We check machined parts by hand at several machines, and the queue at the measuring bench holds up production. We need a six-axis collaborative arm with a lever caliper, on a wheeled cabinet, that can be pushed to whichever machine needs it.

1. Volume: 20 cells a year.
2. With the gauge hanging plumb, it measures at worktop level up to 800 mm from the arm's upright axis.
3. The arm carries 5 kg at its flange, gauge included, all shift and at full reach. Joints turn at 180°/s.
4. The tool flange follows ISO 9409-1-50-4-M6. The arm also fits our existing stands: four M8 and two 8 mm pins, all on a 132 mm circle.
5. It measures outside sizes up to 18 mm, over rims 60 mm deep, within 0.02 mm and with no more than 2 N. Parts may lie 1 mm either side of their taught place.
6. It checks its gauge against a known size, and changes between four gauges, without a person.
7. Base and tool each turn a full turn either way with all leads connected.
8. The worktop is 900 to 1,000 mm high and carries 300 N of parts and fixtures.
9. With the arm folded over the top, the cell passes a 1.0 m opening. It is at most 1.45 m long and 220 kg, and stands firm while the arm works.
10. It runs from one 230 V, 10 A socket and also feeds up to three other devices, 1 kW together.
11. People work beside it. The arm holds its load when power fails, and the stop circuit has two channels, to performance level d.
12. Coolant dripping on the worktop must not reach mains parts.

The maker has machining, sheet metal, welding and assembly shops. Its suppliers cast, forge, extrude, mould, print, harden, coat and build electronics.

# The design

**What the arm must do, and what it need not**

The 0.02 mm belongs to the gauge. If the arm only has to bring the gauge within about a millimetre, it can be an ordinary light arm, so I settle the gauge first.

A caliper held rigidly fails at once. Its fixed contact arm is a steel strip 7 x 5 mm with 92.5 mm free, which has a stiffness of about 108 N/mm. A part 1 mm out of place would load it with some 100 N, against the 2 N allowed. So both contact arms, the lifter and the board sit on one aluminium frame that swings inside the gauge case against a light spring. The swing is 0.8° at a lever of 163.5 mm, which gives 2.3 mm. Taught to the middle of that, the gauge accepts 1.1 mm either way.

The moving contact is closed by a spring and opened by a small actuator. The spring has a rate of 0.10 N/mm and is squeezed 21 mm, so it gives 2.1 N at 54 mm from the pivot and 1.1 N at the contact, 103 mm away. Over the jaw's travel that becomes 0.85 to 1.45 N. The fixed contact also takes the push that holds the frame against the part, about 0.4 N, so it presses with up to about 1.9 N. The jaw opens to about 21 mm, and the throat is about 77 mm deep. A magnetic scale on the lever's tail is read without touch. The wall of a hardened cup on the worktop is the known size.

**Reach and joint sizes**

I take links of 425 and 392.2 mm. With the contacts at worktop level, the wrist works 252 mm above the shoulder, so it gets √(817² − 252²) = 777 mm out. The last wrist adds 99.7 mm, and the sideways offset brings the total to 887 mm.

At full stretch, with the flange down, the payload loads the shoulder with 5 x 9.81 x 0.917 = 45 N m. With the arm's own weight I estimate 116 N m. A joint with a strain wave gear of size 25 has a peak of 150 N m and a life rating of 67 N m. The load can therefore be moved everywhere, but not held out there all shift.

One joint size for all six axes would be simpler. But the large motor, gear and bearing weigh 1.03 kg more than the small set. Three of them at the wrist, about 0.85 m out, add 26 N m and use up most of the shoulder's margin. So there are three large joints, 120 mm across, and three small ones, 78 mm across, with size 14 gears. Wrist 1 needs about 11 N m, against 7.8 rated and 28 peak.

The gear is fixed at its flexspline, which makes the ratio 101. The large motor's 3,100 rpm gives 184°/s, and I set 180°/s. At 18 A and 0.11 N m/A it delivers 200 N m before losses, or about 150 N m at 75% efficiency.

**Holding the load when the power goes**

A spring-applied friction brake needs a magnet that overcomes the whole brake spring. I put the friction in a slipping clutch instead, and stop that with a pin. A four-armed star sits between two dry linings under a 145 N disc spring. A pin on a 1 to 1.6 N spring rises into its arms when the current stops, so a 27 g solenoid is enough: it gives 3 N even when hot.

The clutch slips at 2 x 0.4 x 145 N x 17.5 mm = 2.0 N m, which is 205 N m at the output. Over the scatter of friction the range is 155 to 260 N m, above the 116 N m load and below the gear's momentary 284 N m. The small joints slip at 24 to 41 N m.

**Housings, seams and tubes**

Each joint is a T-shaped housing in A356. With 20 to 40 of each kind a year, sand casting suits the blended shape. Milling from solid would cut away most of a block, and die casting needs steel dies. Seats and ports are machined afterwards.

Neighbouring pieces meet as a spigot in a port, held by radial M3 screws under a rubber ring. An axial bolt flange would have to stand outside the 116 mm port. At 260 N m each of the 16 screws carries 260 / 0.0535 / 16 = 304 N.

The links are 6061 tubes, 86 and 75 mm across with 3 mm walls, bonded to turned collars and backed by two dowels at each end. At 260 N m the thinned end of the upper tube sees about 18 MPa, before the dowel holes' own concentration. The caps are printed in PA12, since 60 of each a year don't justify a mould.

**A cabinet that rolls, then stands**

The worktop is 640 x 1,160 mm. With the arm in the middle, only 475 mm would stay clear on each side of its plate. With the arm near one end, 855 mm lies in one piece, and only the setting cup stands on it. Two profile cross members under the worktop take the arm's bolts, because a 10 mm plate alone would flex under them.

The frame is sawn aluminium profile. A welded steel frame would need a jig, machining after welding, and separate fixings for panels, doors and rack. The profile's slots take all of these.

Four levelling castors carry the cell, and their pads are screwed down for work. The cabinet's roughly 171 kg acts about 0.3 m inside the pads and resists tipping with some 500 N m. The arm brings 116 N m.

Parked gauges hang by three pins in a rack of four bays, each 76 mm wide for a 74 mm coupling. Two pins lie on one side and one on the other, so a gauge parks only one way round.

**Mains, wires and loops**

The cell is rated at 700 W. The three outlets share a 6 A breaker, or 1,380 W. Together that is 2,080 W, within the 2,300 W of a 10 A feed. The control box stands on 100 mm risers so that its door swings over the sill. Every unused fixture hole in the worktop gets a screw plug set in sealant, because the mains units lie below. A hole still stands open once its fixture is taken off, so a tray welded from 2 mm sheet hangs under all 35. It holds 5.6 litres, or four shifts at a drop a second. It is emptied after every shift and before every move, with the mains plug drawn, into a bottle, through a rubber plug on the door side.

48 V and a bus pair run from board to board through the hollow shafts, and ties at the boards keep the twist off the plugs. The gauge's leads run outside, so they can be changed without opening a joint. They are held on every link, with a loop for each axis.

Each drive board has two channels, which read the joint's angle and the motor's currents separately. From both, the control box limits speed and force, and cuts the 48 V when either goes over. At 180°/s and 887 mm the flange would move at 2.8 m/s, too fast beside people. Nothing in the cell tells whether someone is within reach, so the limits always hold.

**Order of building and service**

The plinth goes together first with castors, posts and lower rails. Floor and electrical units follow, then panels, doors, top rails, and the worktop with its tray. Each joint is built and tried on the bench, and the arm is joined from the foot outward. Three screws open a cap and give access to the brake solenoid; the board lies under the solenoid's plate. A joint comes out after its seam rings are rolled back, its seam screws removed and its wires drawn out of their plugs.

**Check against the brief**

- Reach 800 mm: met, 887 mm at worktop level.
- 5 kg at full reach, all shift: missed. It can be moved at full reach within the gears' peak, but held within the shoulder's rating only to about 550 mm, with the flange down. The force sensor reads to 150 N, since a range of 50 N would leave almost nothing beside the load's 49 N. So 101 N remain for acceleration, or 20 m/s².
- 180°/s: met for one joint at a time, up to its gear's rated torque; with several at once, or with the full load stretched out, to be tested. A stretched arm misses it in use, since the limits for people hold it slower. That stays open, see point 6.
- Flange and foot patterns: met, with four M6 on 50 mm, and four M8 and two 8 mm pins on 132 mm.
- Sizes to 18 mm and rims of 60 mm: met, 21 and 77 mm.
- Within 0.02 mm: to be tested. I expect 0.015 mm after correction with gauge blocks.
- 2 N: to be tested. I calculate at most 1.45 N at the moving contact and about 1.9 N at the fixed one, and the usual scatter of a coil spring could use up the rest. If it does, the measuring spring must be softer.
- Parts 1 mm out of place: to be tested. The swing gives 1.1 mm either way as drawn, but its stops are part of the printed case, whose scatter could use up the rest. The stops must then be milled to size.
- Self-check: met, on the cup's 5 mm wall. Four gauges: missed so far. The rack has four bays and the coupling changes by itself, but the cell comes with one gauge, and the arm's way into every bay is to be tested.
- Full turns with leads: missed for all-day work, otherwise to be tested. By my estimate the loops are long enough, but near the ends they bend tighter than usual, 16 mm at the base where 26 is normal. A program that works there all day will wear the leads.
- Worktop: met, 955 mm high. 300 N in mid-span sags the plate about 0.25 mm.
- Opening and length: met, 882 x 1,308 mm over the rack and swung castors.
- 220 kg: 192 kg by estimate, to be weighed.
- Standing firm: met for static load; hard stops are to be tested.
- Supply and outlets: met.
- Holding at power failure: met by calculation; slip torque and solenoid force are to be tested.
- People beside it: missed so far. The control box limits speed and force, but the limits have no values until contact tests set them.
- Stop circuit: missed so far. Two channels are there, but performance level d has not been worked out and stays open.
- Coolant: missed so far at the ends. The worktop has no rim, and the outlets, the main switch and the mains plug stand out beyond its edge, where coolant can run down on them. Plugs and tray are to be tested.

**What to do next**

None of this is in the model that follows yet. All six points hold up its release, and so do the tests still open above.

1. Set the limits of speed and force by contact tests to ISO/TS 15066; measuring gets slower.
2. Work out performance level d to ISO 13849-1, and mend what falls short.
3. Give shoulder and wrist 1 gears rated above 116 and 11 N m, with housings, motors, drive boards and brakes to match. The heavier wrist loads the shoulder further, so work that out first.
4. Lengthen the loops until none bends tighter than usual, which is 26 mm at the base.
5. Give the worktop a raised rim that keeps coolant off the outlets, the main switch and the mains plug.
6. Ask the buyer who supplies the other three gauges, and whether a stretched arm may turn slower than 180°/s. If not, the cell needs a scanner that lifts the limits while nobody is within reach.

design.py (build123d, millimetres) builds the pieces and their assembly, and ends with product, the parts list, where each made piece names the folder of its shop programs. Its other words: bodies: what moves as one, the first standing still; joins: how the copies of a body hold; joints: a tree, each at 0 in the pose drawn; stops: copies that meet at the end of a range; couples: gears, screws, belts and cables; followers: pushed along until they touch; springs: their two ends; order: each copy with the way it comes from, and how far; show: about six seconds of the product at work; carries: the load of its use; yearly: how many are made in a year; spec: the ratings, loads, sizes and flows of such a product; drives: what moves each axis; tools: tool points with their payload; harnesses: wires and cables with their ends, holds and runs, cut to length; tolerances: datums, sizes and fits that matter, by piece. Part 1 of 5:

FILE: design.py
"""Mobile measuring cell: a six-axis collaborative arm with a lever caliper, on a wheeled profile cabinet."""
from collections import defaultdict, namedtuple
from functools import cache
from math import acos, asin, atan2, copysign, cos, degrees, hypot, radians, sin, sqrt, tan
from types import SimpleNamespace

from build123d import *


UP, DOWN, RIGHT, LEFT, BACK, FRONT = (0, 0, 1), (0, 0, -1), (1, 0, 0), (-1, 0, 0), (0, 1, 0), (0, -1, 0)
PITCH = {3: 0.5, 4: 0.7, 5: 0.8, 6: 1, 8: 1.25, 12: 1.75}
CLEAR = {3: 3.4, 4: 4.5, 5: 5.5, 6: 6.6, 8: 9}
HEAD = {3: 5.5, 4: 7, 5: 8.5, 6: 10, 8: 13}
SUNK_HEAD = 2.24  # ISO 10642, times the thread
NUT = {3: 2.4, 4: 3.2}
LOCK_WASHER, LUG = 0.5, 1  # heights, M4
LEAD_IN = 0.4
SLIP, BOND, TIGHT = 0.04, 0.06, 0.02  # on diameter: a pilot's play, a bond line, a press fit
DOWEL, SHORT_DOWEL, LONG_DOWEL, DOWEL_SLOT = 4, 8, 12, 2

# ---- Arm: axes and pose
SHOULDER_HEIGHT, UPPER_ARM, FOREARM = 162.5, 425, 392.2
UPPER_OFFSET, FOREARM_STEP, WRIST_OFFSET, WRIST_LENGTH, FLANGE_LENGTH = 138, 131, 133.3, 99.7, 99.6
WRIST_STEP = WRIST_OFFSET - UPPER_OFFSET + FOREARM_STEP
BASE_X, BASE_Y = -55, 390
BASE_TURN, UPPER_LEAN, FOREARM_RISE, TOOL_TURN = 21.5, 14, 18.5, -152.5
AXIS_RANGE, AXIS_SPEED, GEAR_RATIO = 360, 180, 101

# ---- Joints. Origin where barrel and port cross; the cap is at +z, the output at -z, the port at +x.
SEAM_GAP, SEAM_WIDTH, SEAM_SCREW, SEAM_SINK = 0.5, 8, 4, 0.05
BLEND = (2, 2.2, 3, 4.6, 6, 6.5, 6.5)  # fullness of the port's section, in even steps from the seam to the barrel's axis
CAP_WALL, CAP_CROWN, CAP_BEAD, CAP_BEAD_HEIGHT, CAP_SEAT, GASKET, GASKET_SQUEEZE = 2.5, 1.5, 0.8, 2, 3.4, 2, 0.65
# What lies inside the housings
POST_ANGLES, RIB, DECK_Z, PILOT, PRELOAD, SHIELD_LIP = (60, 180, 300), 8, 6, 2, 1.2, 1.2
CAST_STOCK, LEAD_NOTCH, LEAD_NOTCH_Z = 2, 12, -2
BOARD, BOARD_HOLE, MIDDLE_POST, COVER_PLATE, ENCODER_GAP, BUSH_COLLAR, BUSH_NECK, TUBE_BEARING = 1.6, 3.2, 10, 1, 1.4, 3, 3.5, 4
CLIP_PROUD, CODE_RING, CODE_WEB, SET_SCREW, SET_SCREW_ANGLE, LINER_COLLAR, LINER, WIRE_TUBE_WALL = 2.5, 4.5, 1, 6, 210, 1, 3.5, 1
SPRING_BITE, FLANGE_WEB, LINING, PRESSURE_WASHER, BRAKE_SHIM, GROOVE_PLAY, LIP_SEAL, SNAP_LAND, FLAT_PLAY = 0.2, 4, 0.5, 0.8, 0.5, 0.1, 3, 1.2, 0.3
Coil = namedtuple("Coil", "d wire turns fitted free")
WaveWasher = namedtuple("WaveWasher", "bore d thickness waves fitted free newtons")
# The catch spring lifts the pin into the star with 1.6 to 1 N. Against it the solenoid gives 4.5 N at the open gap on its 48 V pulse (3 when hot),
# and holds with 10 N on 1.3 W.
STAR_ARMS, STAR_GAP, CATCH_STROKE, CATCH_FLOOR, CATCH_VENT, CATCH_SPRING = 4, 0.8, 3, 1, 2, Coil(4, 0.3, 8, 8, 16)
CATCH_OVERRUN, CATCH_UNREAMED = 1, 0.5  # the guide is reamed beyond the pressed pin, so that the plunger always closes its gap
SOLENOID_D, SOLENOID, SOLENOID_STUDS, STUD_LENGTH, PLUNGER_D, PUSH_ROD_D, PUSH_ROD, PUSH_ROD_HOLE = 19, 15, 12, 4.5, 7, 2.5, 16, 4
# clutch: the disc spring under the brake star, by thickness, fitted and free height, and newtons. Between two dry linings (friction 0.3 to 0.5)
# the star slips at 155 to 260 and 24 to 41 N m at the output: above the 116 and 11 of arm and payload, below the gears' momentary 284 and 54.
# The spring works on the flat of its curve: with 0.2 worn off the linings the star still holds 150 and 21.
# snap: the ring that retains the wave generator, by thickness, groove and width. wave_tight: its press fit, over the scatter of an H7 bore.
# hub_tight, tube_tight: the press fits of brake hub and wire tube, over the scatter of a turned bore and with the joint warm
# circlip: DIN 471, by thickness, groove, back, lug and plier hole. pole: width of the 64 poles on a code ring's master track.
# rated: the gear's life rating at full speed. The shoulder holds 5 kg within it to a reach of about 550; further out the drive limits the time.
LARGE = SimpleNamespace(
    name="Large", d=120, wall=4, out=62, port=68.5, port_d=116, seam_d=114, spigot_d=107, spigot_play=0.08, seam_screws=16,
    rim_z=46, rim_slope=14, cap_z=73, cap_edge=9,
    gear=25, gear_d=110, gear_z=-33, hat=3, tooth_d=63, race_d=90, race_z=-53, spline_d=85, hub_d=104,
    screw=4, fixed_circle=102, output_circle=77, screws=12, fixed_length=30, output_length=20,
    wave_length=17, cam=7, wave_flats=22.6, wave_tight=0.04, snap=(1.2, 23.2, 1.75), preload=WaveWasher(31.6, 36.6, 0.5, 3, PRELOAD, 2.1, 55),
    floor_z=-24, stator_d=85, stator_bore=63, stack=13, stack_z=-17, winding=5.5, winding_d=80.6, room_d=82, rotor_bore=51, sleeve_d=94,
    bearing="6805", shaft_d=25, bearing_d=37, bearing_w=7, shaft_bore=20.5, tube_d=17, tube_tight=0.06, tube_bearing="6703", tube_bearing_d=23, seal_d=28,
    shield_d=108, shield=4, boss_d=44, flat=47, post_circle=100, low_post=20, top_post=20,
    hub_tight=0.06, neck_d=28, flats=26.4, shim_d=40, disc_d=42, disc=2, star_d=60, star_root=48, star=2, clutch=(0.55, 0.7, 1.4, 145), circlip=(1.5, 26.6, 3.2, 4.7, 2),
    reader="iC-MU150", pole=1.5, code=4, code_d=35, catch_r=32, catch_angle=-50, catch_d=8, stem_d=2.5, guide_d=15,
    plate_d=64, plate_flat=25, sockets={"J1": (0, -41, 0), "J2": (34, -1, 90), "J3": (34, 26, 90), "J4": (39, -20, 90), "J5": (-26, -35, 90)},
    rated=67, peak=150, motor="85 x 13, 48 V, 1.4 N m, 0.11 N m/A, 3100 rpm",
    grams=dict(stator=332, rotor=120, flexspline=120, spline=150, wave=122, outer=400, inner=350, snap=1.2, code=17, balls=22, steady=4, circlip=2.7))
SMALL = SimpleNamespace(
    name="Small", d=78, wall=3.5, out=51.7, port=47.5, port_d=75, seam_d=73, spigot_d=68, spigot_play=SLIP, seam_screws=8,
    rim_z=27, rim_slope=19, cap_z=57, cap_edge=11,
    gear=14, gear_d=70, gear_z=-28, hat=2.5, tooth_d=35, race_d=54, race_z=-44, spline_d=50, hub_d=66,
    screw=3, fixed_circle=64, output_circle=44, screws=8, fixed_length=22, output_length=16,
    wave_length=14, cam=5.5, wave_flats=13, wave_tight=0.03, snap=(1, 13.4, 1.3), preload=WaveWasher(20.2, 23.6, 0.3, 3, PRELOAD, 2, 25),
    floor_z=-21, stator_d=50, stator_bore=35, stack=14, stack_z=-15.5, winding=4, winding_d=46.8, room_d=48, rotor_bore=26, sleeve_d=57,
    bearing="6802", shaft_d=15, bearing_d=24, bearing_w=5, shaft_bore=11, tube_d=10, tube_tight=0.05, tube_bearing="6700", tube_bearing_d=15, seal_d=17,
    shield_d=68, shield=3, boss_d=28, flat=28, post_circle=60, low_post=15, top_post=10,
    hub_tight=0.05, neck_d=17, flats=16, shim_d=24, disc_d=26, disc=1.2, star_d=39, star_root=31, star=1.5, clutch=(0.3, 0.4, 0.8, 37), circlip=(1, 16.2, 2.3, 3.8, 1.7),
    reader="iC-MU", pole=1.28, code=3, code_d=30, catch_r=21, catch_angle=108, catch_d=6, stem_d=2, guide_d=12,
    plate_d=40, plate_flat=13, sockets={"J1": (-9, -25, 90), "J2": (20, 0, 180), "J3": (20, 14, 180), "J4": (-27, 11, 90)},
    rated=7.8, peak=28, motor="50 x 14, 48 V, 0.42 N m, 0.1 N m/A, 4000 rpm",
    grams=dict(stator=130, rotor=55, flexspline=35, spline=42, wave=33, outer=150, inner=115, snap=0.4, code=13, balls=7, steady=2, circlip=0.8))
for size in (LARGE, SMALL):
    size.r = size.d / 2
    size.end_d = size.shaft_d - 1
    size.code_bore = size.end_d - 0.5
    size.shield_z = DECK_Z + size.shield
    size.rear_z = DECK_Z - PILOT
    size.boss_z = size.rear_z + size.bearing_w + PRELOAD + SHIELD_LIP
    size.board_z = size.shield_z + size.low_post
    size.shaft_z = size.board_z - ENCODER_GAP - CODE_WEB
    size.code_z = size.board_z - ENCODER_GAP - size.code
    size.hub_z, size.hub_top = size.boss_z + 0.7, size.code_z - 0.2
    size.star_z = size.hub_top - size.disc - LINING - size.star
    size.washer_z = size.star_z - LINING - PRESSURE_WASHER
    size.shim_z = size.washer_z - size.clutch[1] - BRAKE_SHIM
    size.clip_z = size.shim_z - size.circlip[0]
    size.groove = (size.circlip[1], size.clip_z, size.shim_z + GROOVE_PLAY)
    size.guide_z, size.catch_seat = size.star_z - STAR_GAP, size.rear_z + CATCH_FLOOR
    size.catch_z = size.catch_seat + CATCH_UNREAMED + CATCH_OVERRUN
    size.race_bore = size.tooth_d + 3
    size.plate_z = size.board_z + BOARD + MIDDLE_POST
    size.solenoid_z = size.plate_z + COVER_PLATE
    size.post_z = size.solenoid_z + size.top_post
    size.wave_z = 2 - size.out
    size.nose_z, size.wave_top = size.wave_z + LIP_SEAL + 0.2, size.wave_z + size.wave_length
    size.snap_z = size.nose_z + SNAP_LAND
    size.snap_groove = (size.snap[1], size.snap_z, size.snap_z + size.snap[0] + GROOVE_PLAY)
    size.journal_d = size.shaft_d + 0.01
    size.hub_bore = size.end_d + TIGHT - size.hub_tight
    size.tube_ground = size.tube_d - 0.01
    size.tube_z = -size.out - 5
    size.tube_length = size.plate_z - BUSH_COLLAR + TUBE_BEARING - size.tube_z
    size.bush_d = size.tube_bearing_d + 3
BASE_PORT = UPPER_OFFSET - LARGE.out - SEAM_GAP
WRIST_PORT = WRIST_STEP - SMALL.out - SEAM_GAP

# ---- Foot, links and tool flange
FOOT_D, FOOT_HEIGHT, FOOT_BORE, FOOT_SEAT, FOOT_CONE = 149, SHOULDER_HEIGHT - LARGE.out - SEAM_GAP, 103, 16, 52
LEDGE_Z, LEDGE, LEDGE_BORE, SOCKET_PLATE, SOCKET_D, SOCKET_LENGTH, SOCKET_FLANGE, SOCKET_SCREWS = 26, 7, 87, 3, 17, 20, 3, 20
FOOT_CIRCLE, FOOT_HOLE, FOOT_PIN, FOOT_SCALLOP, SCALLOP_SHIFT = 132, 8.5, 8, 16, 0.7
UPPER_TUBE_D, FORE_TUBE_D, TUBE_WALL = 86, 75, 3
LAP_WALL, TUBE_LAP, TUBE_BOND, TUBE_DOWEL = 2.75, 20, 0.1, 12
UPPER_COLLAR, FORE_COLLAR, WRIST_COLLAR, COLLAR_LAND = 38, 27, 4, 7
UPPER_TUBE = UPPER_ARM - 2 * (LARGE.port + UPPER_COLLAR)
FORE_TUBE = FOREARM - LARGE.port - FORE_COLLAR - SMALL.port - WRIST_COLLAR
BAND_WIDTH, BAND_WALL, BAND_RIBS, LUG_WIDTH, CONDUIT_BORE, CONDUIT, CLAMP_WALL, KNOB_D = 19, 3, 21, 12, 21, 28, 4, 15
THIN_BORE, THIN_CONDUIT = 5, 7.2
# Ribbed bends in the clamps on both sides of the elbow lead into a loop of thinner conduit, behind the joint
LOOP_BORE, LOOP_CONDUIT, BEND_R, BEND_ANGLE, BEND_RIBS, BEND_SHANK, BEND_TURNS = 12, 16.3, 45, 45, 5, 6, (-90, -110)
Band = namedtuple("Band", "along turn tube reach lug knob")
BANDS = [Band(118, 88, UPPER_TUBE_D, 72, -120, -1), Band(308, 45, UPPER_TUBE_D, 72, -120, -1),
         Band(106, 3, FORE_TUBE_D, 80, -60, 1), Band(322, 3, FORE_TUBE_D, 62, -60, -1)]
GUIDE_AT, GUIDE_BORE, GUIDE_RING, CAP_TIE_AT, CAP_TIE_TURN = (6, 24), 9, 4, (3, -17), 210
BASE_TIE_ANGLE, BASE_TIE_Z, WRIST_TIE, WRIST_TIE_LEAN = -120, -46, (20, -38.37), 1.2
MOUNT_LENGTH = FLANGE_LENGTH - SMALL.out - SEAM_GAP
# ISO 9409-1-50-4-M6
FLANGE_D, FLANGE_CIRCLE, FLANGE_RECESS, FLANGE_RECESS_DEPTH, FLANGE_PIN, FLANGE_THICK, FLANGE_PROUD = 63, 50, 31.5, 6, 6, 10, 6.5
SENSOR_D, SENSOR_THICK, SENSOR_WEB, SENSOR_WINDOW, SENSOR_OUTER, SENSOR_INNER = 58, 10, 3, 38, 48, 20
SENSOR_BOSS, SENSOR_PILOT, SENSOR_DOWEL = 46, 10, 19.5
TOOL_SOCKET_Z, TOOL_SOCKET_ANGLE = 32, 60

# ---- Tool. Origin on the flange's face, the dial toward -y.
ADAPTER_D, ADAPTER, CHANGER_D, MASTER, TOOL_HALF, MASTER_CIRCLE, HALF_CIRCLE, LOCK_D = 70, 12, 74, 24, 20, 58, 32, 20
HOLDER_Z = -ADAPTER - MASTER - TOOL_HALF
# Pilots, dowels and keys of the tool
ADAPTER_BORE, MASTER_DOWEL, SHANK_DOWEL, LOCATOR_CIRCLE, LOCATOR_ANGLE, LOCATOR_D = 20, 27, 13, 52, 67, 6
MODULE_SPLIT, PARK_PIN_D, PARK_PIN_REACH, PARK_PIN_Z, PARK_PINS = -41, 6, 43, -50, [(-1, -12), (-1, 12), (1, 0)]
COUPLER_X, COUPLER_Y, COUPLER_D, COUPLER, COUPLER_COLLAR, MODULE_SOCKET, MODULE_SOCKET_LEAN = (46, 61), -45, 13, 26, (-5, 9), (20, -47, -31), (28, 26, 0)
HOLDER_D, CLAMP_Z, GAUGE_Z, SHANK_D, CLAMP_GAP, CLAMP_SPAN, CABLE_BORE = 66, -75, -98, 38, 2, 50, 14
DIAL_Z, HEAD_D, DIAL_D, GAUGE_TOP_WIDTH, NOSE_WIDTH, NOSE_Z = -160, 70, 53, 62, 50, -236
GAUGE_BACK, GAUGE_SPLIT, GAUGE_FRONT, GAUGE_WALL, BEZEL = 20, -14, -19, 2.5, 3
ARM_WIDTH, ARM_THICK, TIP_D, TIP_LENGTH, TIP_Z, FIXED_X, FIXED_TIP_Z, JAW_GAP = 7, 5, 3, 2, -325, 17, -323.5, 10
# The gauge's works
# Both arms, the lifter and the board sit on one metal frame. It swings about the dial's axis, so that the fixed contact settles on the work
# with 0.4 N and gives way by up to 2.3; the moving contact presses with 0.85 to 1.45 N.
PIVOT, PIVOT_D, TAIL_X, LIFT_Z, LIFTER_X, LIFTER_LUG = (-10, -222), 5, 4, -168, -18, 2
PIVOT_BUSH, PIVOT_FLANGE_D, PIVOT_FLANGE, PIVOT_THREAD, CARRIER_Y, CARRIER, FLOAT_ROOM, FLOAT_REST = 8, 11, 1, 4.8, 3, 8, 1.5, 9
PIVOT_PLAY = 0.01  # off the pin's shoulder: g6
CARRIER_BACK = CARRIER_Y + CARRIER
PIVOT_LENGTH = CARRIER_BACK + PIVOT_FLANGE - ARM_THICK / 2
PIVOT_WASHER = WaveWasher(5.2, 8.2, 0.1, 2, 0.5, 0.9, 3)
MEASURING_SPRING, FLOAT_SPRING, FLOAT_SPRING_Z, FLOAT_SWING = Coil(8.5, 0.5, 12, 20, 41), Coil(4, 0.35, 16, 16, 26), -188, 0.8
GAUGE_BOARD_Y, GAUGE_BOARD_Z, GAUGE_BOARD_SIZE, PLASTIC_PILOT = CARRIER_Y - MIDDLE_POST - BOARD, -154, (42, 90), 2.3
GAUGE_BOARD_HOLES = [(x, y) for x in (-16, 16) for y in (-40, 40)]
GAUGE_SOCKETS = [(0, -34), (-11, -24), (11, -24)]
ROOT_WIDTH, ROOT_Z = 10, (-231, -200)
ROOT_X = FIXED_X + (ARM_WIDTH - ROOT_WIDTH) / 2
LID_SCREWS, FIXED_SCREWS, FIXED_DOWELS = [(-26, -103), (26, -103), (4, -229)], [(ROOT_X, -212), (ROOT_X, -227)], [(ROOT_X, -205), (ROOT_X, -220)]
LIFTER_SCREWS = [(LIFTER_X, LIFT_Z + 10), (LIFTER_X, LIFT_Z - 10)]
BOARD_POSTS = [(x, GAUGE_BOARD_Z + z) for x, z in GAUGE_BOARD_HOLES]
MOVING_TIP_X = FIXED_X - ARM_WIDTH / 2 - 2 * TIP_LENGTH - JAW_GAP
JAW_SWING, JAW_SHUT, LIFT_STROKE, TAIL_Z = 6.4, 5.6, 6, -149
# An absolute magnetic scale lies on an arc about the pivot. Its reader takes the phase of the poles, which gap and warmth don't change:
# a step is 0.001 at the contacts, and a table from gauge blocks brings the reading within 0.015.
SCALE_R, SCALE_WIDTH, SCALE_ANGLE, SCALE_ARC = 73, 8, 79, 18
SCALE = MIDDLE_POST - CARRIER_Y - ARM_THICK / 2 - ENCODER_GAP

# ---- Cabinet, of series 8 profiles on a grid of 40
GRID, CORE_BORE, SLOT, SLOT_LIP, SLOT_DEPTH, SLOT_WIDTH, SKIN = 40, 6.8, 8, 4.5, 12.2, 20, 2
END_RAIL, SIDE_RAIL, POST_R, POST_LENGTH, RAIL_HEIGHT = 480, 1000, 80, 740, 80
CASTOR_HEIGHT, CORNER_PLATE, CORNER_THICK, PLINTH, PLINTH_R, WORKTOP = 95, 170, 15, 80, 25, 10
HALF_X, HALF_Y = END_RAIL / 2 + POST_R, SIDE_RAIL / 2 + POST_R
PLINTH_Z = CASTOR_HEIGHT + CORNER_THICK
BODY_Z = PLINTH_Z + PLINTH + CORNER_THICK
SILL_Z, FRAME_Z = BODY_Z + RAIL_HEIGHT, BODY_Z + POST_LENGTH
OPENING, TOP_Z = POST_LENGTH - 2 * RAIL_HEIGHT, FRAME_Z + WORKTOP
RAIL_LINE, POST_BORE, BOLT_SETBACK = POST_R - GRID / 2, 42, 25  # from the centre of a post's radius
BRACE, BRACE_LEG, BRACE_HEIGHT, ANGLE, ANGLE_WIDTH, FLOOR = 3, 42, 60, 4, 36, 6
CROSS_Y, ARM_PLATE, ARM_PLATE_THICK, ARM_PLATE_SHIFT, ARM_BOLT_X, ARM_CABLE_HOLE = (300, 430), 200, 10, -10, 85, 70
HOLE_GRID, HOLE_PLUG, MASTER_AT, MASTER_D, MASTER_WALL, MASTER_FLOOR, MASTER_HEIGHT = 80, 8, (0, -160), 70, 5, 7, 40
TOOL_CABLE_AT, BUSHING_HOLE, BUSHING_D = (-55, 505), 20, 27
TRAY_SIZE, TRAY_DEPTH, TRAY_SHEET, TRAY_BRIM, TRAY_DRAIN = (380, 540), 30, 2, 20, (-165, -80)
STRIP, PANE, PANE_SETBACK, PANE_SLOT, PANE_PLAY, TONGUE = 18, 3, 3, 8, 0.3, 4
TRACK, TRACK_PITCH, GLIDER_D, GLIDER_COLLAR = 12, 20, 6, 1
DOOR_WIDTH, DOOR_HEIGHT, DOOR_FRAME, DOOR_THICK, DOOR_BORE, DOOR_BORE_IN = 520, 552.5, 35, 16, 5, 15
DOOR_Z = SILL_Z + TRACK + GLIDER_COLLAR
LATCH_WIDTH, LATCH_HEIGHT, LATCH_THICK, LATCH_SCREW_IN, LATCH_SCREWS, SPACER_WIDTH, KEEPER_WIDTH, KEEPER_SCREWS = 70, 76, 20, 7, 50, 50, 28, 32
KEEPER_SLOT, KEEPER_SLOT_WIDTH, KEEPER_SUNK = 6, 10, 7
KEEPER_PROUD = LATCH_THICK + DOOR_THICK / 2 + TRACK_PITCH / 2 - GRID / 2
RACK_Y, RACK_LENGTH, RACK_WIDTH, RACK_HEIGHT, RACK_BOLTS, RACK_HOLES = 127, 470, 30, 45, 142, (158, 176, 194, 212)
BAYS, BAY_PITCH, BAY_WIDTH, BAY_DEPTH, BAY_R, COMB_LENGTH, COMB_THICK, COMB_ROOT, FINGER, FINGER_R = 4, 116, 76, 102, 28, 168, 15, 5, 118, 7
SPINE_WIDTH, SPINE_HEIGHT, SPINE_X, COMB_SCREW_X = 25, 12, -37, -15
PARK_X, PARK_SEAT, PARK_PLAY = -110, 7, 0.5
CASTOR_D, CASTOR_HEAD, WHEEL_D, WHEEL_WIDTH, WHEEL_TRAIL, CASTOR_TURNS = 74, 22, 54, 26, 46, (150, 120, 125, 140)
# End wall: x and z
PENDANT_AT, PENDANT_SIZE, PENDANT_THICK, PENDANT_KEYS, PENDANT_STAND = (30, 685), (220, 276), 28, 32, 35
BRACKET, BRACKET_SPAN, BRACKET_FOOT, BRACKET_HEIGHT, BRACKET_RISE = 2, 164, 26, 120, 40
STUD_SPAN, STUD_D, STUD_HEAD, STUD_SLOT, SLOT_RUN, MOUTH, MOUTH_RUN, UNHOOK = 126, 8, 15, 8.4, 16, 24, 12, 37
OUTLETS, OUTLET_SIZE, OUTLET_HOLE, OUTLET_SCREWS = [(116, 349), (188, 349), (188, 574)], (50, 68), 44, (38, 56)
OUTLET_PINS = [(-8, 0), (8, 0), (0, 0)]  # terminals for L, N and PE
SWITCH_AT, SWITCH_D, SWITCH_SCREWS, LEAD_AT = (195, 798), 64, 36, (-135, 469)
INLET_AT, INLET_CUT, INLET_SCREWS, INLET_DEPTH, INLET_TAB = (120, 350), (28, 20), 40, 16, 8
INLET_PINS = [(-7, -2), (7, -2), (0, 2)]  # IEC 60320 C14 from outside: L, N, PE
# Covers over the mains terminals behind the panels: width, depth, cable
COVERS = {"Outlet cover": (50, 75, 7.1), "Switch cover": (53, 105, 8), "Inlet cover": (50, 90, 7.1)}
COVERED = [*(("Outlet cover", 0, at) for at in OUTLETS), ("Switch cover", 0, SWITCH_AT), ("Inlet cover", 2, INLET_AT)]
COVER_WALL, COVER_EAR, COVER_SCREWS, GLAND = 2, 3.5, 60, 14
# Electrical units on the floor sheet: centre, then width, depth and height
UNITS = {"Control box": ((145, 190), (255, 460, 450)), "Breaker box": ((130, -330), (200, 110, 180)),
         "Power supply": ((-100, -250), (100, 160, 40)), "Computer": ((-150, 200), (180, 220, 70))}
RISER_WIDTH, RISER, RISER_WALL = 40, 100, 3  # the control box's door swings out over computer and sill
UNIT_FOOT, EARTH_AT, TOP_EARTH_AT, PANEL_EARTHS = 20, (-20, -400), (60, -480), {0: (30, 590), 2: (40, 350)}
TIE_BASE, TIE_BASES = 5, [(-30, 300), (-30, 120), (-30, -60), (-125, -400), (-118, -50), (2, -60), (2, 120), (2, 300), (2, 450)]
LEAD_CLAMP_AT, LEAD_CLAMP, LEAD_CLAMP_SCREWS, PENDANT_LEAD = (-200, 30), (30, 37, 27), 20, 6  # DIN 3015-1, group 1a


# ---------------------------------------------------------------- Features
Bore = namedtuple("Bore", "at along d depth kind through head sunk", defaults=("drill", True, 0, 0))


def plain(at, along, m, depth):
    return Bore(at, along, CLEAR[m], depth)


def tapped(at, along, m, depth, through=False):
    return Bore(at, along, m, depth, "tap", through)


def reamed(at, along, d, depth, through=False):
    return Bore(at, along, d, depth, "ream", through)


def countersunk(at, along, m, depth, sunk=0):
    return Bore(at, along, CLEAR[m], depth, "sink", True, SUNK_HEAD * m + 2 * sunk, sunk)


def counterbored(at, along, m, depth, sunk):
    return Bore(at, along, CLEAR[m], depth, "counterbore", True, HEAD[m] + 0.5, sunk)


def drilled_depth(hole):
    return hole.depth + (2 * PITCH[hole.d] if hole.kind == "tap" else 1 if hole.kind == "ream" else 0)


def drilled_size(hole):
    return round(hole.d - PITCH[hole.d] + 0.01, 1) if hole.kind == "tap" else round(hole.d - 0.2, 1) if hole.kind == "ream" else hole.d


def outline(points, plane=Plane.XY):
    """A face through corners (u, v); (u, v, radius) is reached on an arc."""
    with BuildSketch(plane) as sketch:
        with BuildLine():
            for a, b in zip(points, points[1:] + points[:1]):
                if len(b) == 3:
                    RadiusArc(a[:2], b[:2], b[2])
                elif a[:2] != b:
                    Line(a[:2], b)
        make_face()
    return sketch.sketch


def half_section(points):
    """Corners (diameter, z) of a round piece."""
    return outline([(p[0] / 2, *p[1:]) for p in points], Plane.XZ)


def stepped(outside, inside, lead=LEAD_IN):
    """Half section of a turned piece from its corners (diameter, z), both lists upward, with a lead-in on every square edge."""
    corners, points = outside + inside[::-1], []
    for a, b, c in zip(corners[-1:] + corners, corners, corners[1:] + corners[:1]):
        before, after = Vector((b[0] - a[0]) / 2, b[1] - a[1]), Vector((c[0] - b[0]) / 2, c[1] - b[1])
        if b[0] and abs(before.dot(after)) < 1e-9 and before.cross(after).Z > 0 and min(before.length, after.length) > 2.4 * lead:
            points += [(b[0] + 2 * v.X, b[1] + v.Y) for v in (-lead * before.normalized(), lead * after.normalized())]
        else:
            points.append(b)
    return half_section(points)


def land(d, z0, z1):
    return [(d, z0), (d, z1)]


def drill(holes):
    cutters = []
    for hole in holes:
        wall = land(hole.d, -1, hole.depth)
        if hole.kind == "sink":
            wall = land(hole.head + 0.2, -1, -0.1) + land(hole.d, (hole.head - hole.d) / 2, hole.depth)
        elif hole.kind == "counterbore":
            wall = land(hole.head, -1, hole.sunk) + land(hole.d, hole.sunk, hole.depth)
        elif hole.kind != "drill" and not hole.through:
            wall += land(drilled_size(hole), hole.depth, drilled_depth(hole))
        cutters.append(Plane(hole.at, z_dir=hole.along).location * cutter(tuple(wall)))
    add(cutters, mode=Mode.SUBTRACT)


def slot_outline(hole):
    """A dowel's hole drawn out toward the piece's axis, so that the dowel only clocks it."""
    with BuildSketch(Plane(hole.at)) as slot:
        SlotCenterToCenter(DOWEL_SLOT, hole.d + SLIP / 2, rotation=degrees(atan2(hole.at[1], hole.at[0])))
    return slot.sketch


def dowel_slot(hole):
    extrude(slot_outline(hole), drilled_depth(hole), dir=hole.along, mode=Mode.SUBTRACT)


@cache
def cutter(wall):
    return Solid.revolve(half_section([(0, -1), *wall, (0, wall[-1][1])]).face(), 360, Axis.Z)


def block(x, y, z, radius=0, about=Axis.Z, mode=Mode.ADD):
    """A box between limits, with the edges along one axis rounded."""
    box = Solid.make_box(x[1] - x[0], y[1] - y[0], z[1] - z[0], Plane((x[0], y[0], z[0])))
    add(box.fillet(radius, box.edges().filter_by(about)) if radius else box, mode=mode)


def rod(d, at, along, length, mode=Mode.ADD):
    add(Solid.make_cylinder(d / 2, length, Plane(at, z_dir=along)), mode=mode)


def span(width, middle=0):
    return middle - width / 2, middle + width / 2


def polar(r, angle, z=0):
    return r * cos(radians(angle)), r * sin(radians(angle)), z


def circle_of(d, count, z, first=None):
    return [polar(d / 2, (180 / count if first is None else first) + 360 * k / count, z) for k in range(count)]


def make_ring(bore, d, height):
    with BuildPart() as ring:
        with BuildSketch():
            Circle(d / 2)
            Circle(bore / 2, mode=Mode.SUBTRACT)
        extrude(amount=height)
    return ring.part


# ---------------------------------------------------------------- Seams: a spigot in a port, screwed radially under a rubber ring
def port_at(length):
    return Pos(length, 0, 0) * Rot(0, 90, 0)


def point(place, *at):
    return tuple(round(v, 4) for v in (place * Pos(*at)).position)


def way(place, *direction):
    return tuple(round(v, 7) for v in (place * Pos(*direction)).position - place.position)


def radial(s, place, d, z):
    return [(point(place, x * d / 2, y * d / 2, z), way(place, -x, -y, 0)) for x, y, _ in circle_of(2, s.seam_screws, 0)]


def port_holes(s, place):
    return [countersunk(at, along, 3, (s.seam_d - s.spigot_d) / 2 + 0.5, SEAM_SINK) for at, along in radial(s, place, s.seam_d, -SEAM_SCREW)]


def spigot_holes(s, z):
    return [tapped(at, along, 3, 6.5) for at, along in radial(s, Pos(), s.spigot_d, z - SEAM_SCREW)]


def bore_port(s, place):
    seat = land(s.spigot_d, -SEAM_WIDTH, -LEAD_IN) + [(s.spigot_d + 2 * LEAD_IN, 0)]
    revolve(place * half_section([(0, -SEAM_WIDTH), *seat, (0, 0)]), Axis(place), mode=Mode.SUBTRACT)
    drill(port_holes(s, place))


def make_seam_ring(s):
    return make_ring(s.seam_d - 0.4, s.port_d + 0.6, SEAM_WIDTH - 0.2)  # stretched over its seat, between two shoulders


# ---------------------------------------------------------------- Joint housings and caps
def rim_plane(s, lift=0):
    return Plane(Pos(0, 0, s.rim_z) * Rot(0, -s.rim_slope, 0)).offset(lift)


def blend_section(x, half_width, half_height, fullness):
    points = []
    for u, v, _ in circle_of(2, 32, 0, -90):
        reach = (abs(u) ** fullness + abs(v) ** fullness) ** (-1 / fullness)
        points.append(Vector(x, half_width * u * reach, half_height * v * reach))
    return Face(Wire([Edge.make_spline(points, periodic=True, parameters=list(range(33)))]))


def housing_skin(s, port, stock=0):
    """The barrel, and the port that flows out of it."""
    shoulder, steps = port - SEAM_WIDTH, len(BLEND) - 1
    fullness = [2] * round((port - s.port) * steps / s.r) + list(BLEND)
    stations = [k / (len(fullness) - 1) for k in range(len(fullness))]
    with BuildPart() as skin:
        rod(s.d, (0, 0, -s.out - stock), UP, s.out + s.cap_z)
        loft([blend_section(shoulder * (1 - t), s.port_d / 2 + (s.r - 0.4 - s.port_d / 2) * t * t * (3 - 2 * t), s.port_d / 2, n)
              for t, n in zip(stations, fullness)])
        split(bisect_by=rim_plane(s, stock), keep=Keep.BOTTOM)
    return skin.part


def housing_room(s, port):
    """What the sand core leaves free"""
    wide, narrow = s.port_d - 2 * s.wall - 1, s.spigot_d - 2 * CAST_STOCK
    with BuildPart() as room:
        rod(s.d - 2 * s.wall, (0, 0, s.floor_z - 1), UP, s.cap_z - s.floor_z)
        revolve(port_at(0) * half_section([(0, 0), *land(wide, 0, port - 14), *land(narrow, port - 11, port + 10), (0, port + 10)]), Axis.X)
        rod(s.d - 1, (0, 0, s.floor_z), DOWN, s.out, Mode.SUBTRACT)  # gear cup
        rod(s.sleeve_d, (0, 0, DECK_Z + CAST_STOCK), DOWN, s.out, Mode.SUBTRACT)  # motor sleeve
        with BuildSketch(Plane.XY.offset(DECK_Z + CAST_STOCK)):
            with PolarLocations(s.r / 2 + 5, len(POST_ANGLES), POST_ANGLES[0]):
                Rectangle(s.r, RIB)
        extrude(amount=-s.out, mode=Mode.SUBTRACT)  # ribs
        revolve(half_section([(0, -s.out - 10), *land(s.gear_d - 2 * CAST_STOCK, -s.out - 10, s.gear_z - CAST_STOCK),
                              *land(s.bearing_d - 3 - 2 * CAST_STOCK, s.gear_z - CAST_STOCK, s.floor_z + CAST_STOCK),
                              *land(s.room_d - 3, s.floor_z + CAST_STOCK, DECK_Z + 5), (0, DECK_Z + 5)]), Axis.Z)
    return room.part


def gear_seat_holes(s):
    return [tapped(at, UP, s.screw, s.fixed_length + s.race_z - s.gear_z + 2.5) for at in circle_of(s.fixed_circle, s.screws, s.gear_z)]


def post_spots(s, z=0):
    return [polar(s.post_circle / 2, angle, z) for angle in POST_ANGLES]


def deck_holes(s):
    return [tapped(at, DOWN, 3, 8) for at in post_spots(s, DECK_Z)]


def make_housing(s, port):
    with BuildPart() as housing:
        add(housing_skin(s, port))
        rod(s.seam_d, (port, 0, 0), LEFT, SEAM_WIDTH + 2)
        add(housing_room(s, port), mode=Mode.SUBTRACT)
        bearing_z = s.floor_z - s.bearing_w
        seats = [(s.gear_d + 2 * LEAD_IN, -s.out), *land(s.gear_d, LEAD_IN - s.out, s.gear_z), *land(s.bearing_d - 3, s.gear_z, bearing_z),
                 *land(s.bearing_d + SLIP / 2, bearing_z, s.floor_z - LEAD_IN), (s.bearing_d + 2 * LEAD_IN, s.floor_z), *land(s.room_d, s.floor_z, s.stack_z),
                 *land(s.stator_d, s.stack_z, DECK_Z - LEAD_IN), (s.stator_d + 2 * LEAD_IN, DECK_Z), *land(s.shield_d + 1.5, DECK_Z, DECK_Z + 4)]
        revolve(half_section([(0, -s.out), *seats, (0, DECK_Z + 4)]), Axis.Z, mode=Mode.SUBTRACT)
        block((0, s.sleeve_d / 2 + 1), span(LEAD_NOTCH), (LEAD_NOTCH_Z, DECK_Z + 1), mode=Mode.SUBTRACT)  # way out for the motor leads
        bore_port(s, port_at(port))
        drill(gear_seat_holes(s) + deck_holes(s))
    return housing.part


def dome(s, inset):
    r, top, edge = s.r - inset, s.cap_z - inset, s.cap_edge - inset
    with BuildSketch(Plane.XZ) as section:
        with BuildLine():
            Polyline((0, top), (0, 0), (r, 0), (r, top - CAP_CROWN))
            TangentArc((0, top), (r, top - CAP_CROWN), tangent=(1, 0))
        make_face()
        fillet(section.vertices().group_by(Axis.X)[-1].sort_by(Axis.Y)[-1], edge)
    return section.sketch


def cap_holes(s):
    depth = s.cap_z - s.post_z
    return [Bore(at, DOWN, CLEAR[3], depth, "counterbore", True, 6.4, depth - CAP_SEAT) for at in post_spots(s, s.cap_z)]


def make_cap(s):
    with BuildPart() as cap:
        rod(s.d + 2 * CAP_BEAD, (0, 0, 0), UP, s.cap_z)
        split(bisect_by=rim_plane(s, GASKET + CAP_BEAD_HEIGHT), keep=Keep.BOTTOM)
        revolve(dome(s, 0), Axis.Z)
        revolve(dome(s, CAP_WALL), Axis.Z, mode=Mode.SUBTRACT)
        split(bisect_by=rim_plane(s, GASKET - GASKET_SQUEEZE), keep=Keep.TOP)
        with BuildPart():
            for at in post_spots(s, s.post_z):
                rod(9.5, at, UP, s.cap_z - s.post_z)
            revolve(dome(s, CAP_WALL / 2), Axis.Z, mode=Mode.INTERSECT)
        drill(cap_holes(s))
    return cap.part


def make_gasket(s):
    stretch = 1 / cos(radians(s.rim_slope))
    with BuildPart() as gasket:
        with BuildSketch():
            Ellipse(s.r * stretch, s.r)
            Ellipse((s.r - s.wall) * stretch, s.r - s.wall, mode=Mode.SUBTRACT)
        extrude(amount=GASKET)
    return gasket.part


# ---------------------------------------------------------------- Inside a joint
def fixed_holes(s):
    return [plain(at, UP, s.screw, s.gear_z - s.race_z) for at in circle_of(s.fixed_circle, s.screws, s.race_z)]


def make_flexspline(s):
    with BuildPart() as hat:
        revolve(half_section([(s.gear_d, s.gear_z), (s.race_d, s.gear_z), (s.race_d, s.gear_z - 0.7), (s.tooth_d - 1.2, s.gear_z - 0.7),
                              (s.tooth_d - 1.2, 1 - s.out), (s.tooth_d, 1 - s.out), (s.tooth_d, s.gear_z - 1.3), (s.race_d, s.gear_z - 1.3),
                              (s.race_d, s.gear_z - s.hat), (s.gear_d, s.gear_z - s.hat)]), Axis.Z)
        drill(fixed_holes(s))
    return hat.part


def output_spots(s, z):
    return circle_of(s.output_circle, s.screws, z, 0)


def make_circular_spline(s):
    """Its spigot centres it in the roller bearing."""
    top = s.race_z + PILOT
    with BuildPart() as ring:
        revolve(stepped(land(s.spline_d, -s.out, s.race_z) + land(s.race_bore - SLIP / 2, s.race_z, top), land(s.tooth_d + 0.1, -s.out, top)), Axis.Z)
        drill(plain(at, UP, s.screw, s.out + s.race_z) for at in output_spots(s, -s.out))
    return ring.part


def make_wave_generator(s):
    """Its bore has two flats for the shaft's. The snap ring and the lip seal lie in its recess."""
    cam, recess = s.wave_z + s.cam, s.snap_z + s.snap[0]
    with BuildPart() as wave:
        revolve(stepped(land(s.tooth_d - 1.3, s.wave_z, cam) + land(s.end_d + 10, cam, s.wave_top),
                        land(s.seal_d, s.wave_z, recess) + land(0, recess, s.wave_top)), Axis.Z)
        with BuildSketch(Plane.XY.offset(recess)):
            Circle(s.end_d / 2)
            Rectangle(s.wave_flats + FLAT_PLAY, s.tooth_d, mode=Mode.INTERSECT)
        extrude(amount=s.wave_length, mode=Mode.SUBTRACT)
        chamfer(wave.faces().sort_by(Axis.Z)[-1].inner_wires()[0].edges(), 0.15)
    return wave.part


def make_snap_ring(thickness, groove, width):
    with BuildPart() as ring:
        add(make_ring(groove, groove + 2 * width, thickness))
        block((0, groove), span(2 * width), (0, thickness), mode=Mode.SUBTRACT)
    return ring.part


def make_lip_seal(s):
    """Keeps the gear's grease out of the gap between motor shaft and wire tube. Its lip is drawn a little into the tube."""
    d, lip = s.seal_d + 0.1, s.tube_d - 0.2
    with BuildPart() as seal:
        revolve(half_section([*land(d, 0, LIP_SEAL), (lip + 1.4, LIP_SEAL), (lip, 0.8), (lip + 1, 0.3), (lip + 2.6, 2), (d - 2, 2), (d - 2, 0)]), Axis.Z)
    return seal.part


def raceway(s, d):
    middle = (s.race_z + s.gear_z - s.hat) / 2
    return [(d, middle - 2.5), (d + 5, middle), (d, middle + 2.5)]


def make_roller_outer_ring(s):
    top = s.gear_z - s.hat
    with BuildPart() as ring:
        revolve(stepped(land(s.gear_d, s.race_z, top), [(s.race_d, s.race_z), *raceway(s, s.race_d), (s.race_d, top)]), Axis.Z)
        drill(fixed_holes(s))
    return ring.part


def roller_threads(s):
    return [tapped(at, UP, s.screw, 2 * s.screw + 1) for at in output_spots(s, s.race_z)]


def make_roller_inner_ring(s):
    top, d = s.gear_z - s.hat - 1, s.race_d - 0.1
    with BuildPart() as ring:
        revolve(stepped([(d, s.race_z), *raceway(s, d), (d, top)], land(s.race_bore, s.race_z, top)), Axis.Z)
        drill(roller_threads(s))
    return ring.part


def output_holes(s):
    thick = SEAM_GAP + SEAM_WIDTH
    return [counterbored(at, UP, s.screw, thick, thick - FLANGE_WEB) for at in output_spots(s, -s.out - thick)]


def make_output_flange(s):
    seam, top = -s.out - SEAM_GAP, 3.5 - s.out
    end, mouth, seat = seam - SEAM_WIDTH, s.tube_d - 1, s.tube_z - LINER_COLLAR
    with BuildPart() as flange:
        revolve(stepped(land(s.spigot_d - s.spigot_play, end, seam) + land(s.hub_d, seam, top),
                        [(mouth + 10, end), *land(mouth, seat - 0.8, seat), *land(s.tube_ground - s.tube_tight, seat, -s.out),
                         *land(s.spline_d + SLIP, -s.out, top)]), Axis.Z)
        drill(output_holes(s) + spigot_holes(s, seam))
    return flange.part


def make_wear_ring(s):
    with BuildPart() as ring:
        revolve(stepped(land(s.gear_d + 0.2, -s.out, 3.5 - s.out), land(s.hub_d + 0.4, -s.out, 3.5 - s.out)), Axis.Z)
    return ring.part


def make_wire_liner(s):
    """Keeps the wires off the output flange's edge; the wire tube shuts its collar in."""
    with BuildPart() as liner:
        revolve(stepped(land(s.tube_d - 1.2, -LINER, -LINER_COLLAR) + land(s.tube_d - 0.1, -LINER_COLLAR, 0),
                        [(s.tube_d - 2.2, -LINER), *land(s.tube_d - 3.2, 1 - LINER, 0)], 0.2), Axis.Z)
    return liner.part


def make_wire_tube(s):
    """Of precision steel tube, ground for the seal's lip, the code ring and the bearing at its free end."""
    with BuildPart() as tube:
        revolve(stepped(land(s.tube_ground, 0, s.tube_length), land(s.tube_d - 2 * WIRE_TUBE_WALL, 0, s.tube_length), 0.3), Axis.Z)
    return tube.part


def make_stator(s):
    low, high = s.stack_z, s.stack_z + s.stack
    with BuildPart() as stator:
        revolve(stepped(land(s.winding_d, low - s.winding, low) + land(s.stator_d - BOND, low, high) + land(s.winding_d, high, high + s.winding),
                        land(s.stator_bore + 2, low - s.winding, low) + land(s.stator_bore, low, high) + land(s.stator_bore + 2, high, high + s.winding)), Axis.Z)
    return stator.part


def make_rotor(s):
    return make_ring(s.rotor_bore, s.stator_bore - 1.2, s.stack)


def make_motor_shaft(s):
    """The wave generator is pressed on to the shoulder, driven by two flats and retained by a snap ring."""
    shoulder, rotor_top, (floor_d, low, high) = s.shaft_d + 2.5, s.stack_z + s.stack, s.snap_groove
    with BuildPart() as shaft:
        revolve(stepped(land(s.end_d + s.wave_tight, s.nose_z, s.wave_top) + land(s.journal_d, s.wave_top, s.floor_z) + land(shoulder, s.floor_z, s.stack_z - 2)
                        + land(s.rotor_bore + 3, s.stack_z - 2, s.stack_z) + land(s.rotor_bore - BOND, s.stack_z, rotor_top)
                        + land(shoulder, rotor_top, s.rear_z) + land(s.journal_d, s.rear_z, s.hub_z) + land(s.end_d + TIGHT, s.hub_z, s.hub_top)
                        + land(s.code_bore - SLIP, s.hub_top, s.shaft_z),
                        land(s.shaft_bore, s.nose_z, s.shaft_z)), Axis.Z)
        revolve(half_section(land(floor_d, low, high) + land(shoulder, high, low)), Axis.Z, mode=Mode.SUBTRACT)
        for x in ((s.wave_flats / 2, s.shaft_d), (-s.shaft_d, -s.wave_flats / 2)):
            block(x, span(s.shaft_d), (s.nose_z, s.wave_top), mode=Mode.SUBTRACT)
    return shaft.part


def ball_track(d, width):
    return [*land(d, 0, 1.5), *land(d + width / 4, 1.5, width - 1.5), *land(d, width - 1.5, width)]


def make_bearing_inner_ring(bore, d, width):
    with BuildPart() as ring:
        revolve(stepped(ball_track(bore + (d - bore) / 3, width), land(bore, 0, width), 0.3), Axis.Z)
    return ring.part


def make_bearing_outer_ring(bore, d, width):
    with BuildPart() as ring:
        revolve(stepped(land(d, 0, width), ball_track(bore + (d - bore) / 3 + SLIP, width), 0.3), Axis.Z)
    return ring.part


def make_disc_spring(bore, d, thickness, fitted):
    """Its rim is drawn a little into what it presses on."""
    with BuildPart() as disc:
        revolve(half_section([*land(d, -SPRING_BITE, thickness - SPRING_BITE), *land(bore, fitted, fitted - thickness)]), Axis.Z)
    return disc.part


def make_wave_washer(spring):
    rise = (spring.fitted - spring.thickness) / 2
    rims = [Edge.make_spline([polar(d / 2, angle, rise + rise * cos(radians(spring.waves * angle))) for angle in range(0, 360, 10)],
                             periodic=True, parameters=list(range(37))) for d in (spring.bore, spring.d)]
    with BuildPart() as washer:
        extrude(Face.make_surface_from_curves(*rims), spring.thickness, dir=UP)
    return washer.part


def make_brake_spring(s):
    return make_disc_spring(s.neck_d + 0.4, s.disc_d, *s.clutch[:2])


def make_motor_encoder_ring(s):
    """Bonded on, with its web against the shaft's end, which sets the reader's gap. No brake force reaches it."""
    web = s.code - CODE_WEB
    with BuildPart() as ring:
        revolve(stepped(land(s.code_d, 0, s.code), land(s.code_bore, 0, web) + land(s.tube_d + 1.5, web, s.code), 0.2), Axis.Z)
    return ring.part


def code_ring_thread(s):
    return tapped(polar(s.code_d / 2, SET_SCREW_ANGLE, CODE_RING / 2), polar(-1, SET_SCREW_ANGLE), 3, (s.code_d - s.tube_d) / 2 + 0.5, True)


def make_output_encoder_ring(s):
    """A locked set screw holds it, so that its gap can be set and the board beneath it changed."""
    with BuildPart() as ring:
        add(make_ring(s.tube_d + 0.01, s.code_d, CODE_RING))
        drill([code_ring_thread(s)])
    return ring.part


def shield_holes(s):
    return [plain(at, DOWN, 3, s.shield) for at in post_spots(s, s.shield_z)]


def catch_spot(s, z=0):
    return polar(s.catch_r, s.catch_angle, z)


def catch_bore(s):
    return reamed(catch_spot(s, s.guide_z), DOWN, s.catch_d, s.guide_z - s.catch_z + CATCH_OVERRUN, True)


def catch_well(s):
    """Drilled ahead of the reamer; its flat floor seats the spring."""
    return Bore(catch_spot(s, s.guide_z), DOWN, drilled_size(catch_bore(s)), s.guide_z - s.catch_seat, through=False)


def catch_vent(s):
    return Bore(catch_spot(s, s.rear_z), UP, CATCH_VENT, CATCH_FLOOR)


def shield_section(s):
    """As turned: the catch pin's guide is milled out of the raised ring."""
    pocket, (inner, outer) = s.boss_z - SHIELD_LIP, span(2 * s.guide_d + 3, 2 * s.catch_r)
    return stepped(land(s.stator_d - SLIP, s.rear_z, DECK_Z) + land(s.shield_d, DECK_Z, s.shield_z) + land(outer, s.shield_z, s.guide_z),
                   land(s.bearing_d + SLIP / 2, s.rear_z, pocket) + land(s.shaft_d + 1.5, pocket, s.boss_z) + land(inner, s.boss_z, s.guide_z))

def make_shield(s):
    """The guide rises to just under the star, and takes its blow on the catch pin."""
    flank = degrees(acos((s.boss_d - s.guide_d) / 2 / s.catch_r))
    with BuildPart() as shield:
        revolve(shield_section(s), Axis.Z)
        with BuildSketch(Plane.XY.offset(s.shield_z).rotated((0, 0, s.catch_angle))):
            Circle(s.r)
            (x0, y0, _), (x1, y1, _) = polar(s.boss_d / 2, flank), polar(s.guide_d / 2, flank)
            add(outline([(x0, -y0, -s.boss_d / 2), (s.catch_r + x1, -y1), (s.catch_r + x1, y1, -s.guide_d / 2), (x0, y0), (-s.boss_d / 2, 0, -s.boss_d / 2)]), mode=Mode.SUBTRACT)
        extrude(amount=s.low_post, mode=Mode.SUBTRACT)
        rod(s.d, (0, 0, s.boss_z), UP, s.low_post, Mode.SUBTRACT)
        rod(s.guide_d, catch_spot(s, s.boss_z), UP, s.guide_z - s.boss_z)
        block((s.flat, s.r), span(s.d), (0, s.boss_z), mode=Mode.SUBTRACT)  # the wires pass here
        drill(shield_holes(s) + [catch_well(s), catch_bore(s), catch_vent(s)])
        chamfer(shield.faces().sort_by(Axis.Z)[-1].inner_wires()[0].edges(), LEAD_IN)
    return shield.part


def make_brake_hub(s):
    """Lining, star, lining, pressure washer, spring and shim go on from below, and a circlip holds them. The shim is picked in steps of 0.1
    to give the spring its fitted height, and the slip torque is tried before the hub goes onto the shaft. It is of the shaft's steel, so that it
    keeps its grip when the motor is hot."""
    disc, (floor_d, low, high) = s.hub_top - s.disc, s.groove
    with BuildPart() as hub:
        revolve(stepped(land(s.neck_d - BOND, s.hub_z, disc) + land(s.disc_d, disc, s.hub_top), land(s.hub_bore, s.hub_z, s.hub_top), 0.2), Axis.Z)
        revolve(half_section(land(floor_d, low, high) + land(s.disc_d, high, low)), Axis.Z, mode=Mode.SUBTRACT)
        for x in ((s.flats / 2, s.neck_d), (-s.neck_d, -s.flats / 2)):
            block(x, span(s.neck_d), (s.hub_z, s.star_z - LINING / 2), mode=Mode.SUBTRACT)  # flats that drive the pressure washer
    return hub.part


def make_brake_lining(s):
    return make_ring(s.neck_d + 0.3, s.disc_d, LINING)


def make_brake_shim(s):
    return make_ring(s.neck_d, s.shim_d, BRAKE_SHIM)


def make_pressure_washer(s):
    with BuildPart() as washer:
        with BuildSketch():
            Circle(s.disc_d / 2 + 0.5)
            with BuildSketch(mode=Mode.SUBTRACT):
                Circle(s.neck_d / 2 + 0.15)
                Rectangle(s.flats + 0.2, s.disc_d, mode=Mode.INTERSECT)
        extrude(amount=PRESSURE_WASHER)
    return washer.part


def make_circlip(thickness, groove, back, lug, hole):
    r = groove / 2
    with BuildPart() as clip:
        with BuildSketch():
            with Locations((0, 0.2 * back)):
                Circle(r + 0.8 * back)
            Rectangle(6 * hole, r + lug, align=(Align.CENTER, Align.MAX))
            Circle(r + lug, mode=Mode.INTERSECT)
            Circle(r, mode=Mode.SUBTRACT)
            Rectangle(2 * hole, groove, align=(Align.CENTER, Align.MAX), mode=Mode.SUBTRACT)
            with Locations([(x, -sqrt((r + lug - hole) ** 2 - x ** 2)) for x in span(4 * hole)]):
                Circle(hole / 2, mode=Mode.SUBTRACT)
        extrude(amount=thickness)
    return clip.part


def make_brake_star(s):
    with BuildPart() as star:
        with BuildSketch() as blank:
            Circle(s.star_root / 2)
            with PolarLocations(s.star_root / 2, STAR_ARMS, s.catch_angle + 180 / STAR_ARMS):
                Rectangle(s.star_d / 2, s.catch_d)
            Circle(s.star_d / 2, mode=Mode.INTERSECT)
            for d, radius in ((s.star_root, 2), (s.star_d, 0.5)):
                fillet(blank.vertices().filter_by(lambda v: abs(hypot(v.X, v.Y) - d / 2) < 0.01 and abs(v.Y) > 0.01), radius)
            Circle(s.neck_d / 2 + 0.15, mode=Mode.SUBTRACT)
        extrude(amount=s.star)
    return star.part


def make_catch_pin(s):
    """Pushed down, it lets the star's arms pass its stem; on its spring, its body stands in their way."""
    seat, top = s.catch_seat + CATCH_SPRING.fitted, s.solenoid_z - PUSH_ROD
    with BuildPart() as pin:
        revolve(stepped(land(s.catch_d - SLIP, s.catch_z, s.guide_z) + land(s.stem_d, s.guide_z, top), land(0, s.catch_z, top), 0.2), Axis.Z)
        fillet(pin.edges().filter_by(GeomType.CIRCLE).filter_by_position(Axis.Z, *span(0.01, s.guide_z)).sort_by(SortBy.RADIUS)[0], 0.5)
        rod(CATCH_SPRING.d + 0.3, (0, 0, s.catch_z), UP, seat - s.catch_z, Mode.SUBTRACT)
    return pin.part


def solenoid_at(s):
    return Pos(catch_spot(s, s.solenoid_z)) * Rot(0, 0, s.catch_angle)


def make_solenoid():
    with BuildPart() as can:
        revolve(stepped(land(SOLENOID_D, 0, SOLENOID), land(0, 0, SOLENOID)), Axis.Z)
        rod(PLUNGER_D + 0.1, (0, 0, 3), UP, SOLENOID - 4, Mode.SUBTRACT)
        rod(PUSH_ROD_D + 0.1, (0, 0, 0), UP, 3, Mode.SUBTRACT)
        for y in span(SOLENOID_STUDS):
            rod(3, (0, y, 0), DOWN, STUD_LENGTH)
    return can.part


def make_plunger():
    with BuildPart() as plunger:
        revolve(stepped(land(PUSH_ROD_D, -PUSH_ROD, 3) + land(PLUNGER_D, 3, SOLENOID - 1 - CATCH_STROKE), land(0, -PUSH_ROD, SOLENOID - 1 - CATCH_STROKE), 0.2), Axis.Z)
    return plunger.part


def make_drive_board(s):
    with BuildPart() as board:
        add(make_ring(s.tube_d + 2, s.shield_d, BOARD))
        block((s.flat, s.r), span(s.d), (0, BOARD), mode=Mode.SUBTRACT)
        drill([Bore(at, UP, BOARD_HOLE, BOARD) for at in post_spots(s)] + [Bore(catch_spot(s), UP, PUSH_ROD_HOLE, BOARD)])
    return board.part


def make_cover_plate(s):
    with BuildPart() as plate:
        with BuildSketch():
            Circle(s.plate_d / 2)
            split(bisect_by=Plane.YZ.offset(s.plate_flat), keep=Keep.BOTTOM)
            with PolarLocations(s.post_circle / 4, len(POST_ANGLES), POST_ANGLES[0]):
                SlotCenterToCenter(s.post_circle / 2, 8)
            with Locations(Pos(catch_spot(s)) * Rot(0, 0, s.catch_angle)):  # the solenoid's seat
                Circle(SOLENOID_D / 2 + 0.5)
                Circle(PUSH_ROD_HOLE / 2, mode=Mode.SUBTRACT)
                with GridLocations(0, SOLENOID_STUDS, 1, 2):
                    Circle(CLEAR[3] / 2, mode=Mode.SUBTRACT)
            with Locations(post_spots(s)):
                Circle(CLEAR[3] / 2, mode=Mode.SUBTRACT)
            Circle(s.bush_d / 2, mode=Mode.SUBTRACT)
        extrude(amount=COVER_PLATE)
    return plate.part


def make_tube_bush(s):
    """Carries the bearing at the wire tube's free end, and covers the tube's edge. It is bonded into the cover plate, which the tube centres
    before the standoffs clamp it."""
    top, low, seat, mouth = BUSH_NECK, -BUSH_COLLAR, TUBE_BEARING - BUSH_COLLAR, s.tube_d - 2 * WIRE_TUBE_WALL
    with BuildPart() as bush:
        revolve(stepped(land(s.bush_d + 3, low, 0) + land(s.bush_d - 0.2, 0, top),
                        [*land(s.tube_bearing_d - TIGHT / 2, low, seat), *land(s.tube_bearing_d - 2, seat, seat + 0.4),
                         *land(mouth, seat + 0.4, seat + 1.2), (mouth + 4, top)], 0.3), Axis.Z)
    return bush.part


# ---------------------------------------------------------------- Foot and links
def foot_holes():
    return [Bore(at, DOWN, FOOT_HOLE, FOOT_SEAT) for at in circle_of(FOOT_CIRCLE, 4, FOOT_SEAT)]


def foot_pin_holes():
    return [reamed(at, UP, FOOT_PIN, 8) for at in circle_of(FOOT_CIRCLE, 2, 0)]


def ledge_holes():
    return [tapped(at, UP, 3, LEDGE, True) for at in circle_of((FOOT_BORE + LEDGE_BORE) / 2 - 1, 3, LEDGE_Z)]


def make_foot():
    seam = FOOT_HEIGHT - SEAM_WIDTH
    with BuildPart() as foot:
        revolve(stepped(land(FOOT_D, 0, FOOT_SEAT + 1) + land(LARGE.port_d, FOOT_CONE, seam) + land(LARGE.seam_d, seam, FOOT_HEIGHT),
                        land(FOOT_BORE, 0, LEDGE_Z) + land(LEDGE_BORE, LEDGE_Z, LEDGE_Z + LEDGE) + land(FOOT_BORE, LEDGE_Z + LEDGE, seam)
                        + land(LARGE.spigot_d, seam, FOOT_HEIGHT), 0.3), Axis.Z)
        with BuildSketch(Plane.XY.offset(FOOT_SEAT)):
            with PolarLocations(FOOT_CIRCLE / 2 + SCALLOP_SHIFT + 10, 4, 45):
                SlotCenterToCenter(20, FOOT_SCALLOP)
        extrude(amount=FOOT_CONE, mode=Mode.SUBTRACT)
        drill(foot_holes() + foot_pin_holes()[:1] + ledge_holes() + port_holes(LARGE, Pos(0, 0, FOOT_HEIGHT)))
        dowel_slot(foot_pin_holes()[1])
    return foot.part


def socket_plate_holes():
    return [plain((*hole.at[:2], 0), UP, 3, SOCKET_PLATE) for hole in ledge_holes()]


def arm_socket_threads():
    return [tapped((x, y, 0), UP, 3, SOCKET_PLATE, True) for x in span(SOCKET_SCREWS) for y in span(SOCKET_SCREWS)]


def make_socket_plate():
    """Shuts the foot, and carries the arm's socket high enough for the arm to stand on a bench"""
    with BuildPart() as plate:
        add(make_ring(SOCKET_D - 3, FOOT_BORE - 0.4, SOCKET_PLATE))
        drill(socket_plate_holes() + arm_socket_threads())
    return plate.part


def arm_socket_holes():
    return [plain((*hole.at[:2], -SOCKET_FLANGE), UP, 3, SOCKET_FLANGE) for hole in arm_socket_threads()]


def make_arm_socket():
    """M17 flange socket."""
    with BuildPart() as body:
        block(span(SOCKET_SCREWS + 6), span(SOCKET_SCREWS + 6), (-SOCKET_FLANGE, 0), 3)
        rod(SOCKET_D, (0, 0, 0), DOWN, SOCKET_LENGTH)
        rod(SOCKET_D - 3.3, (0, 0, 0), UP, SOCKET_PLATE)
        drill(arm_socket_holes())
    return body.part


def cross_holes(d, z):
    """For the two dowels that clock a collar in its tube and back up the bond; a cable band covers them"""
    return [reamed((side * d / 2, 0, z), (-side, 0, 0), DOWEL, 4, True) for side in (1, -1)]


def lap_size(tube_d):
    return tube_d - 2 * LAP_WALL - TUBE_BOND
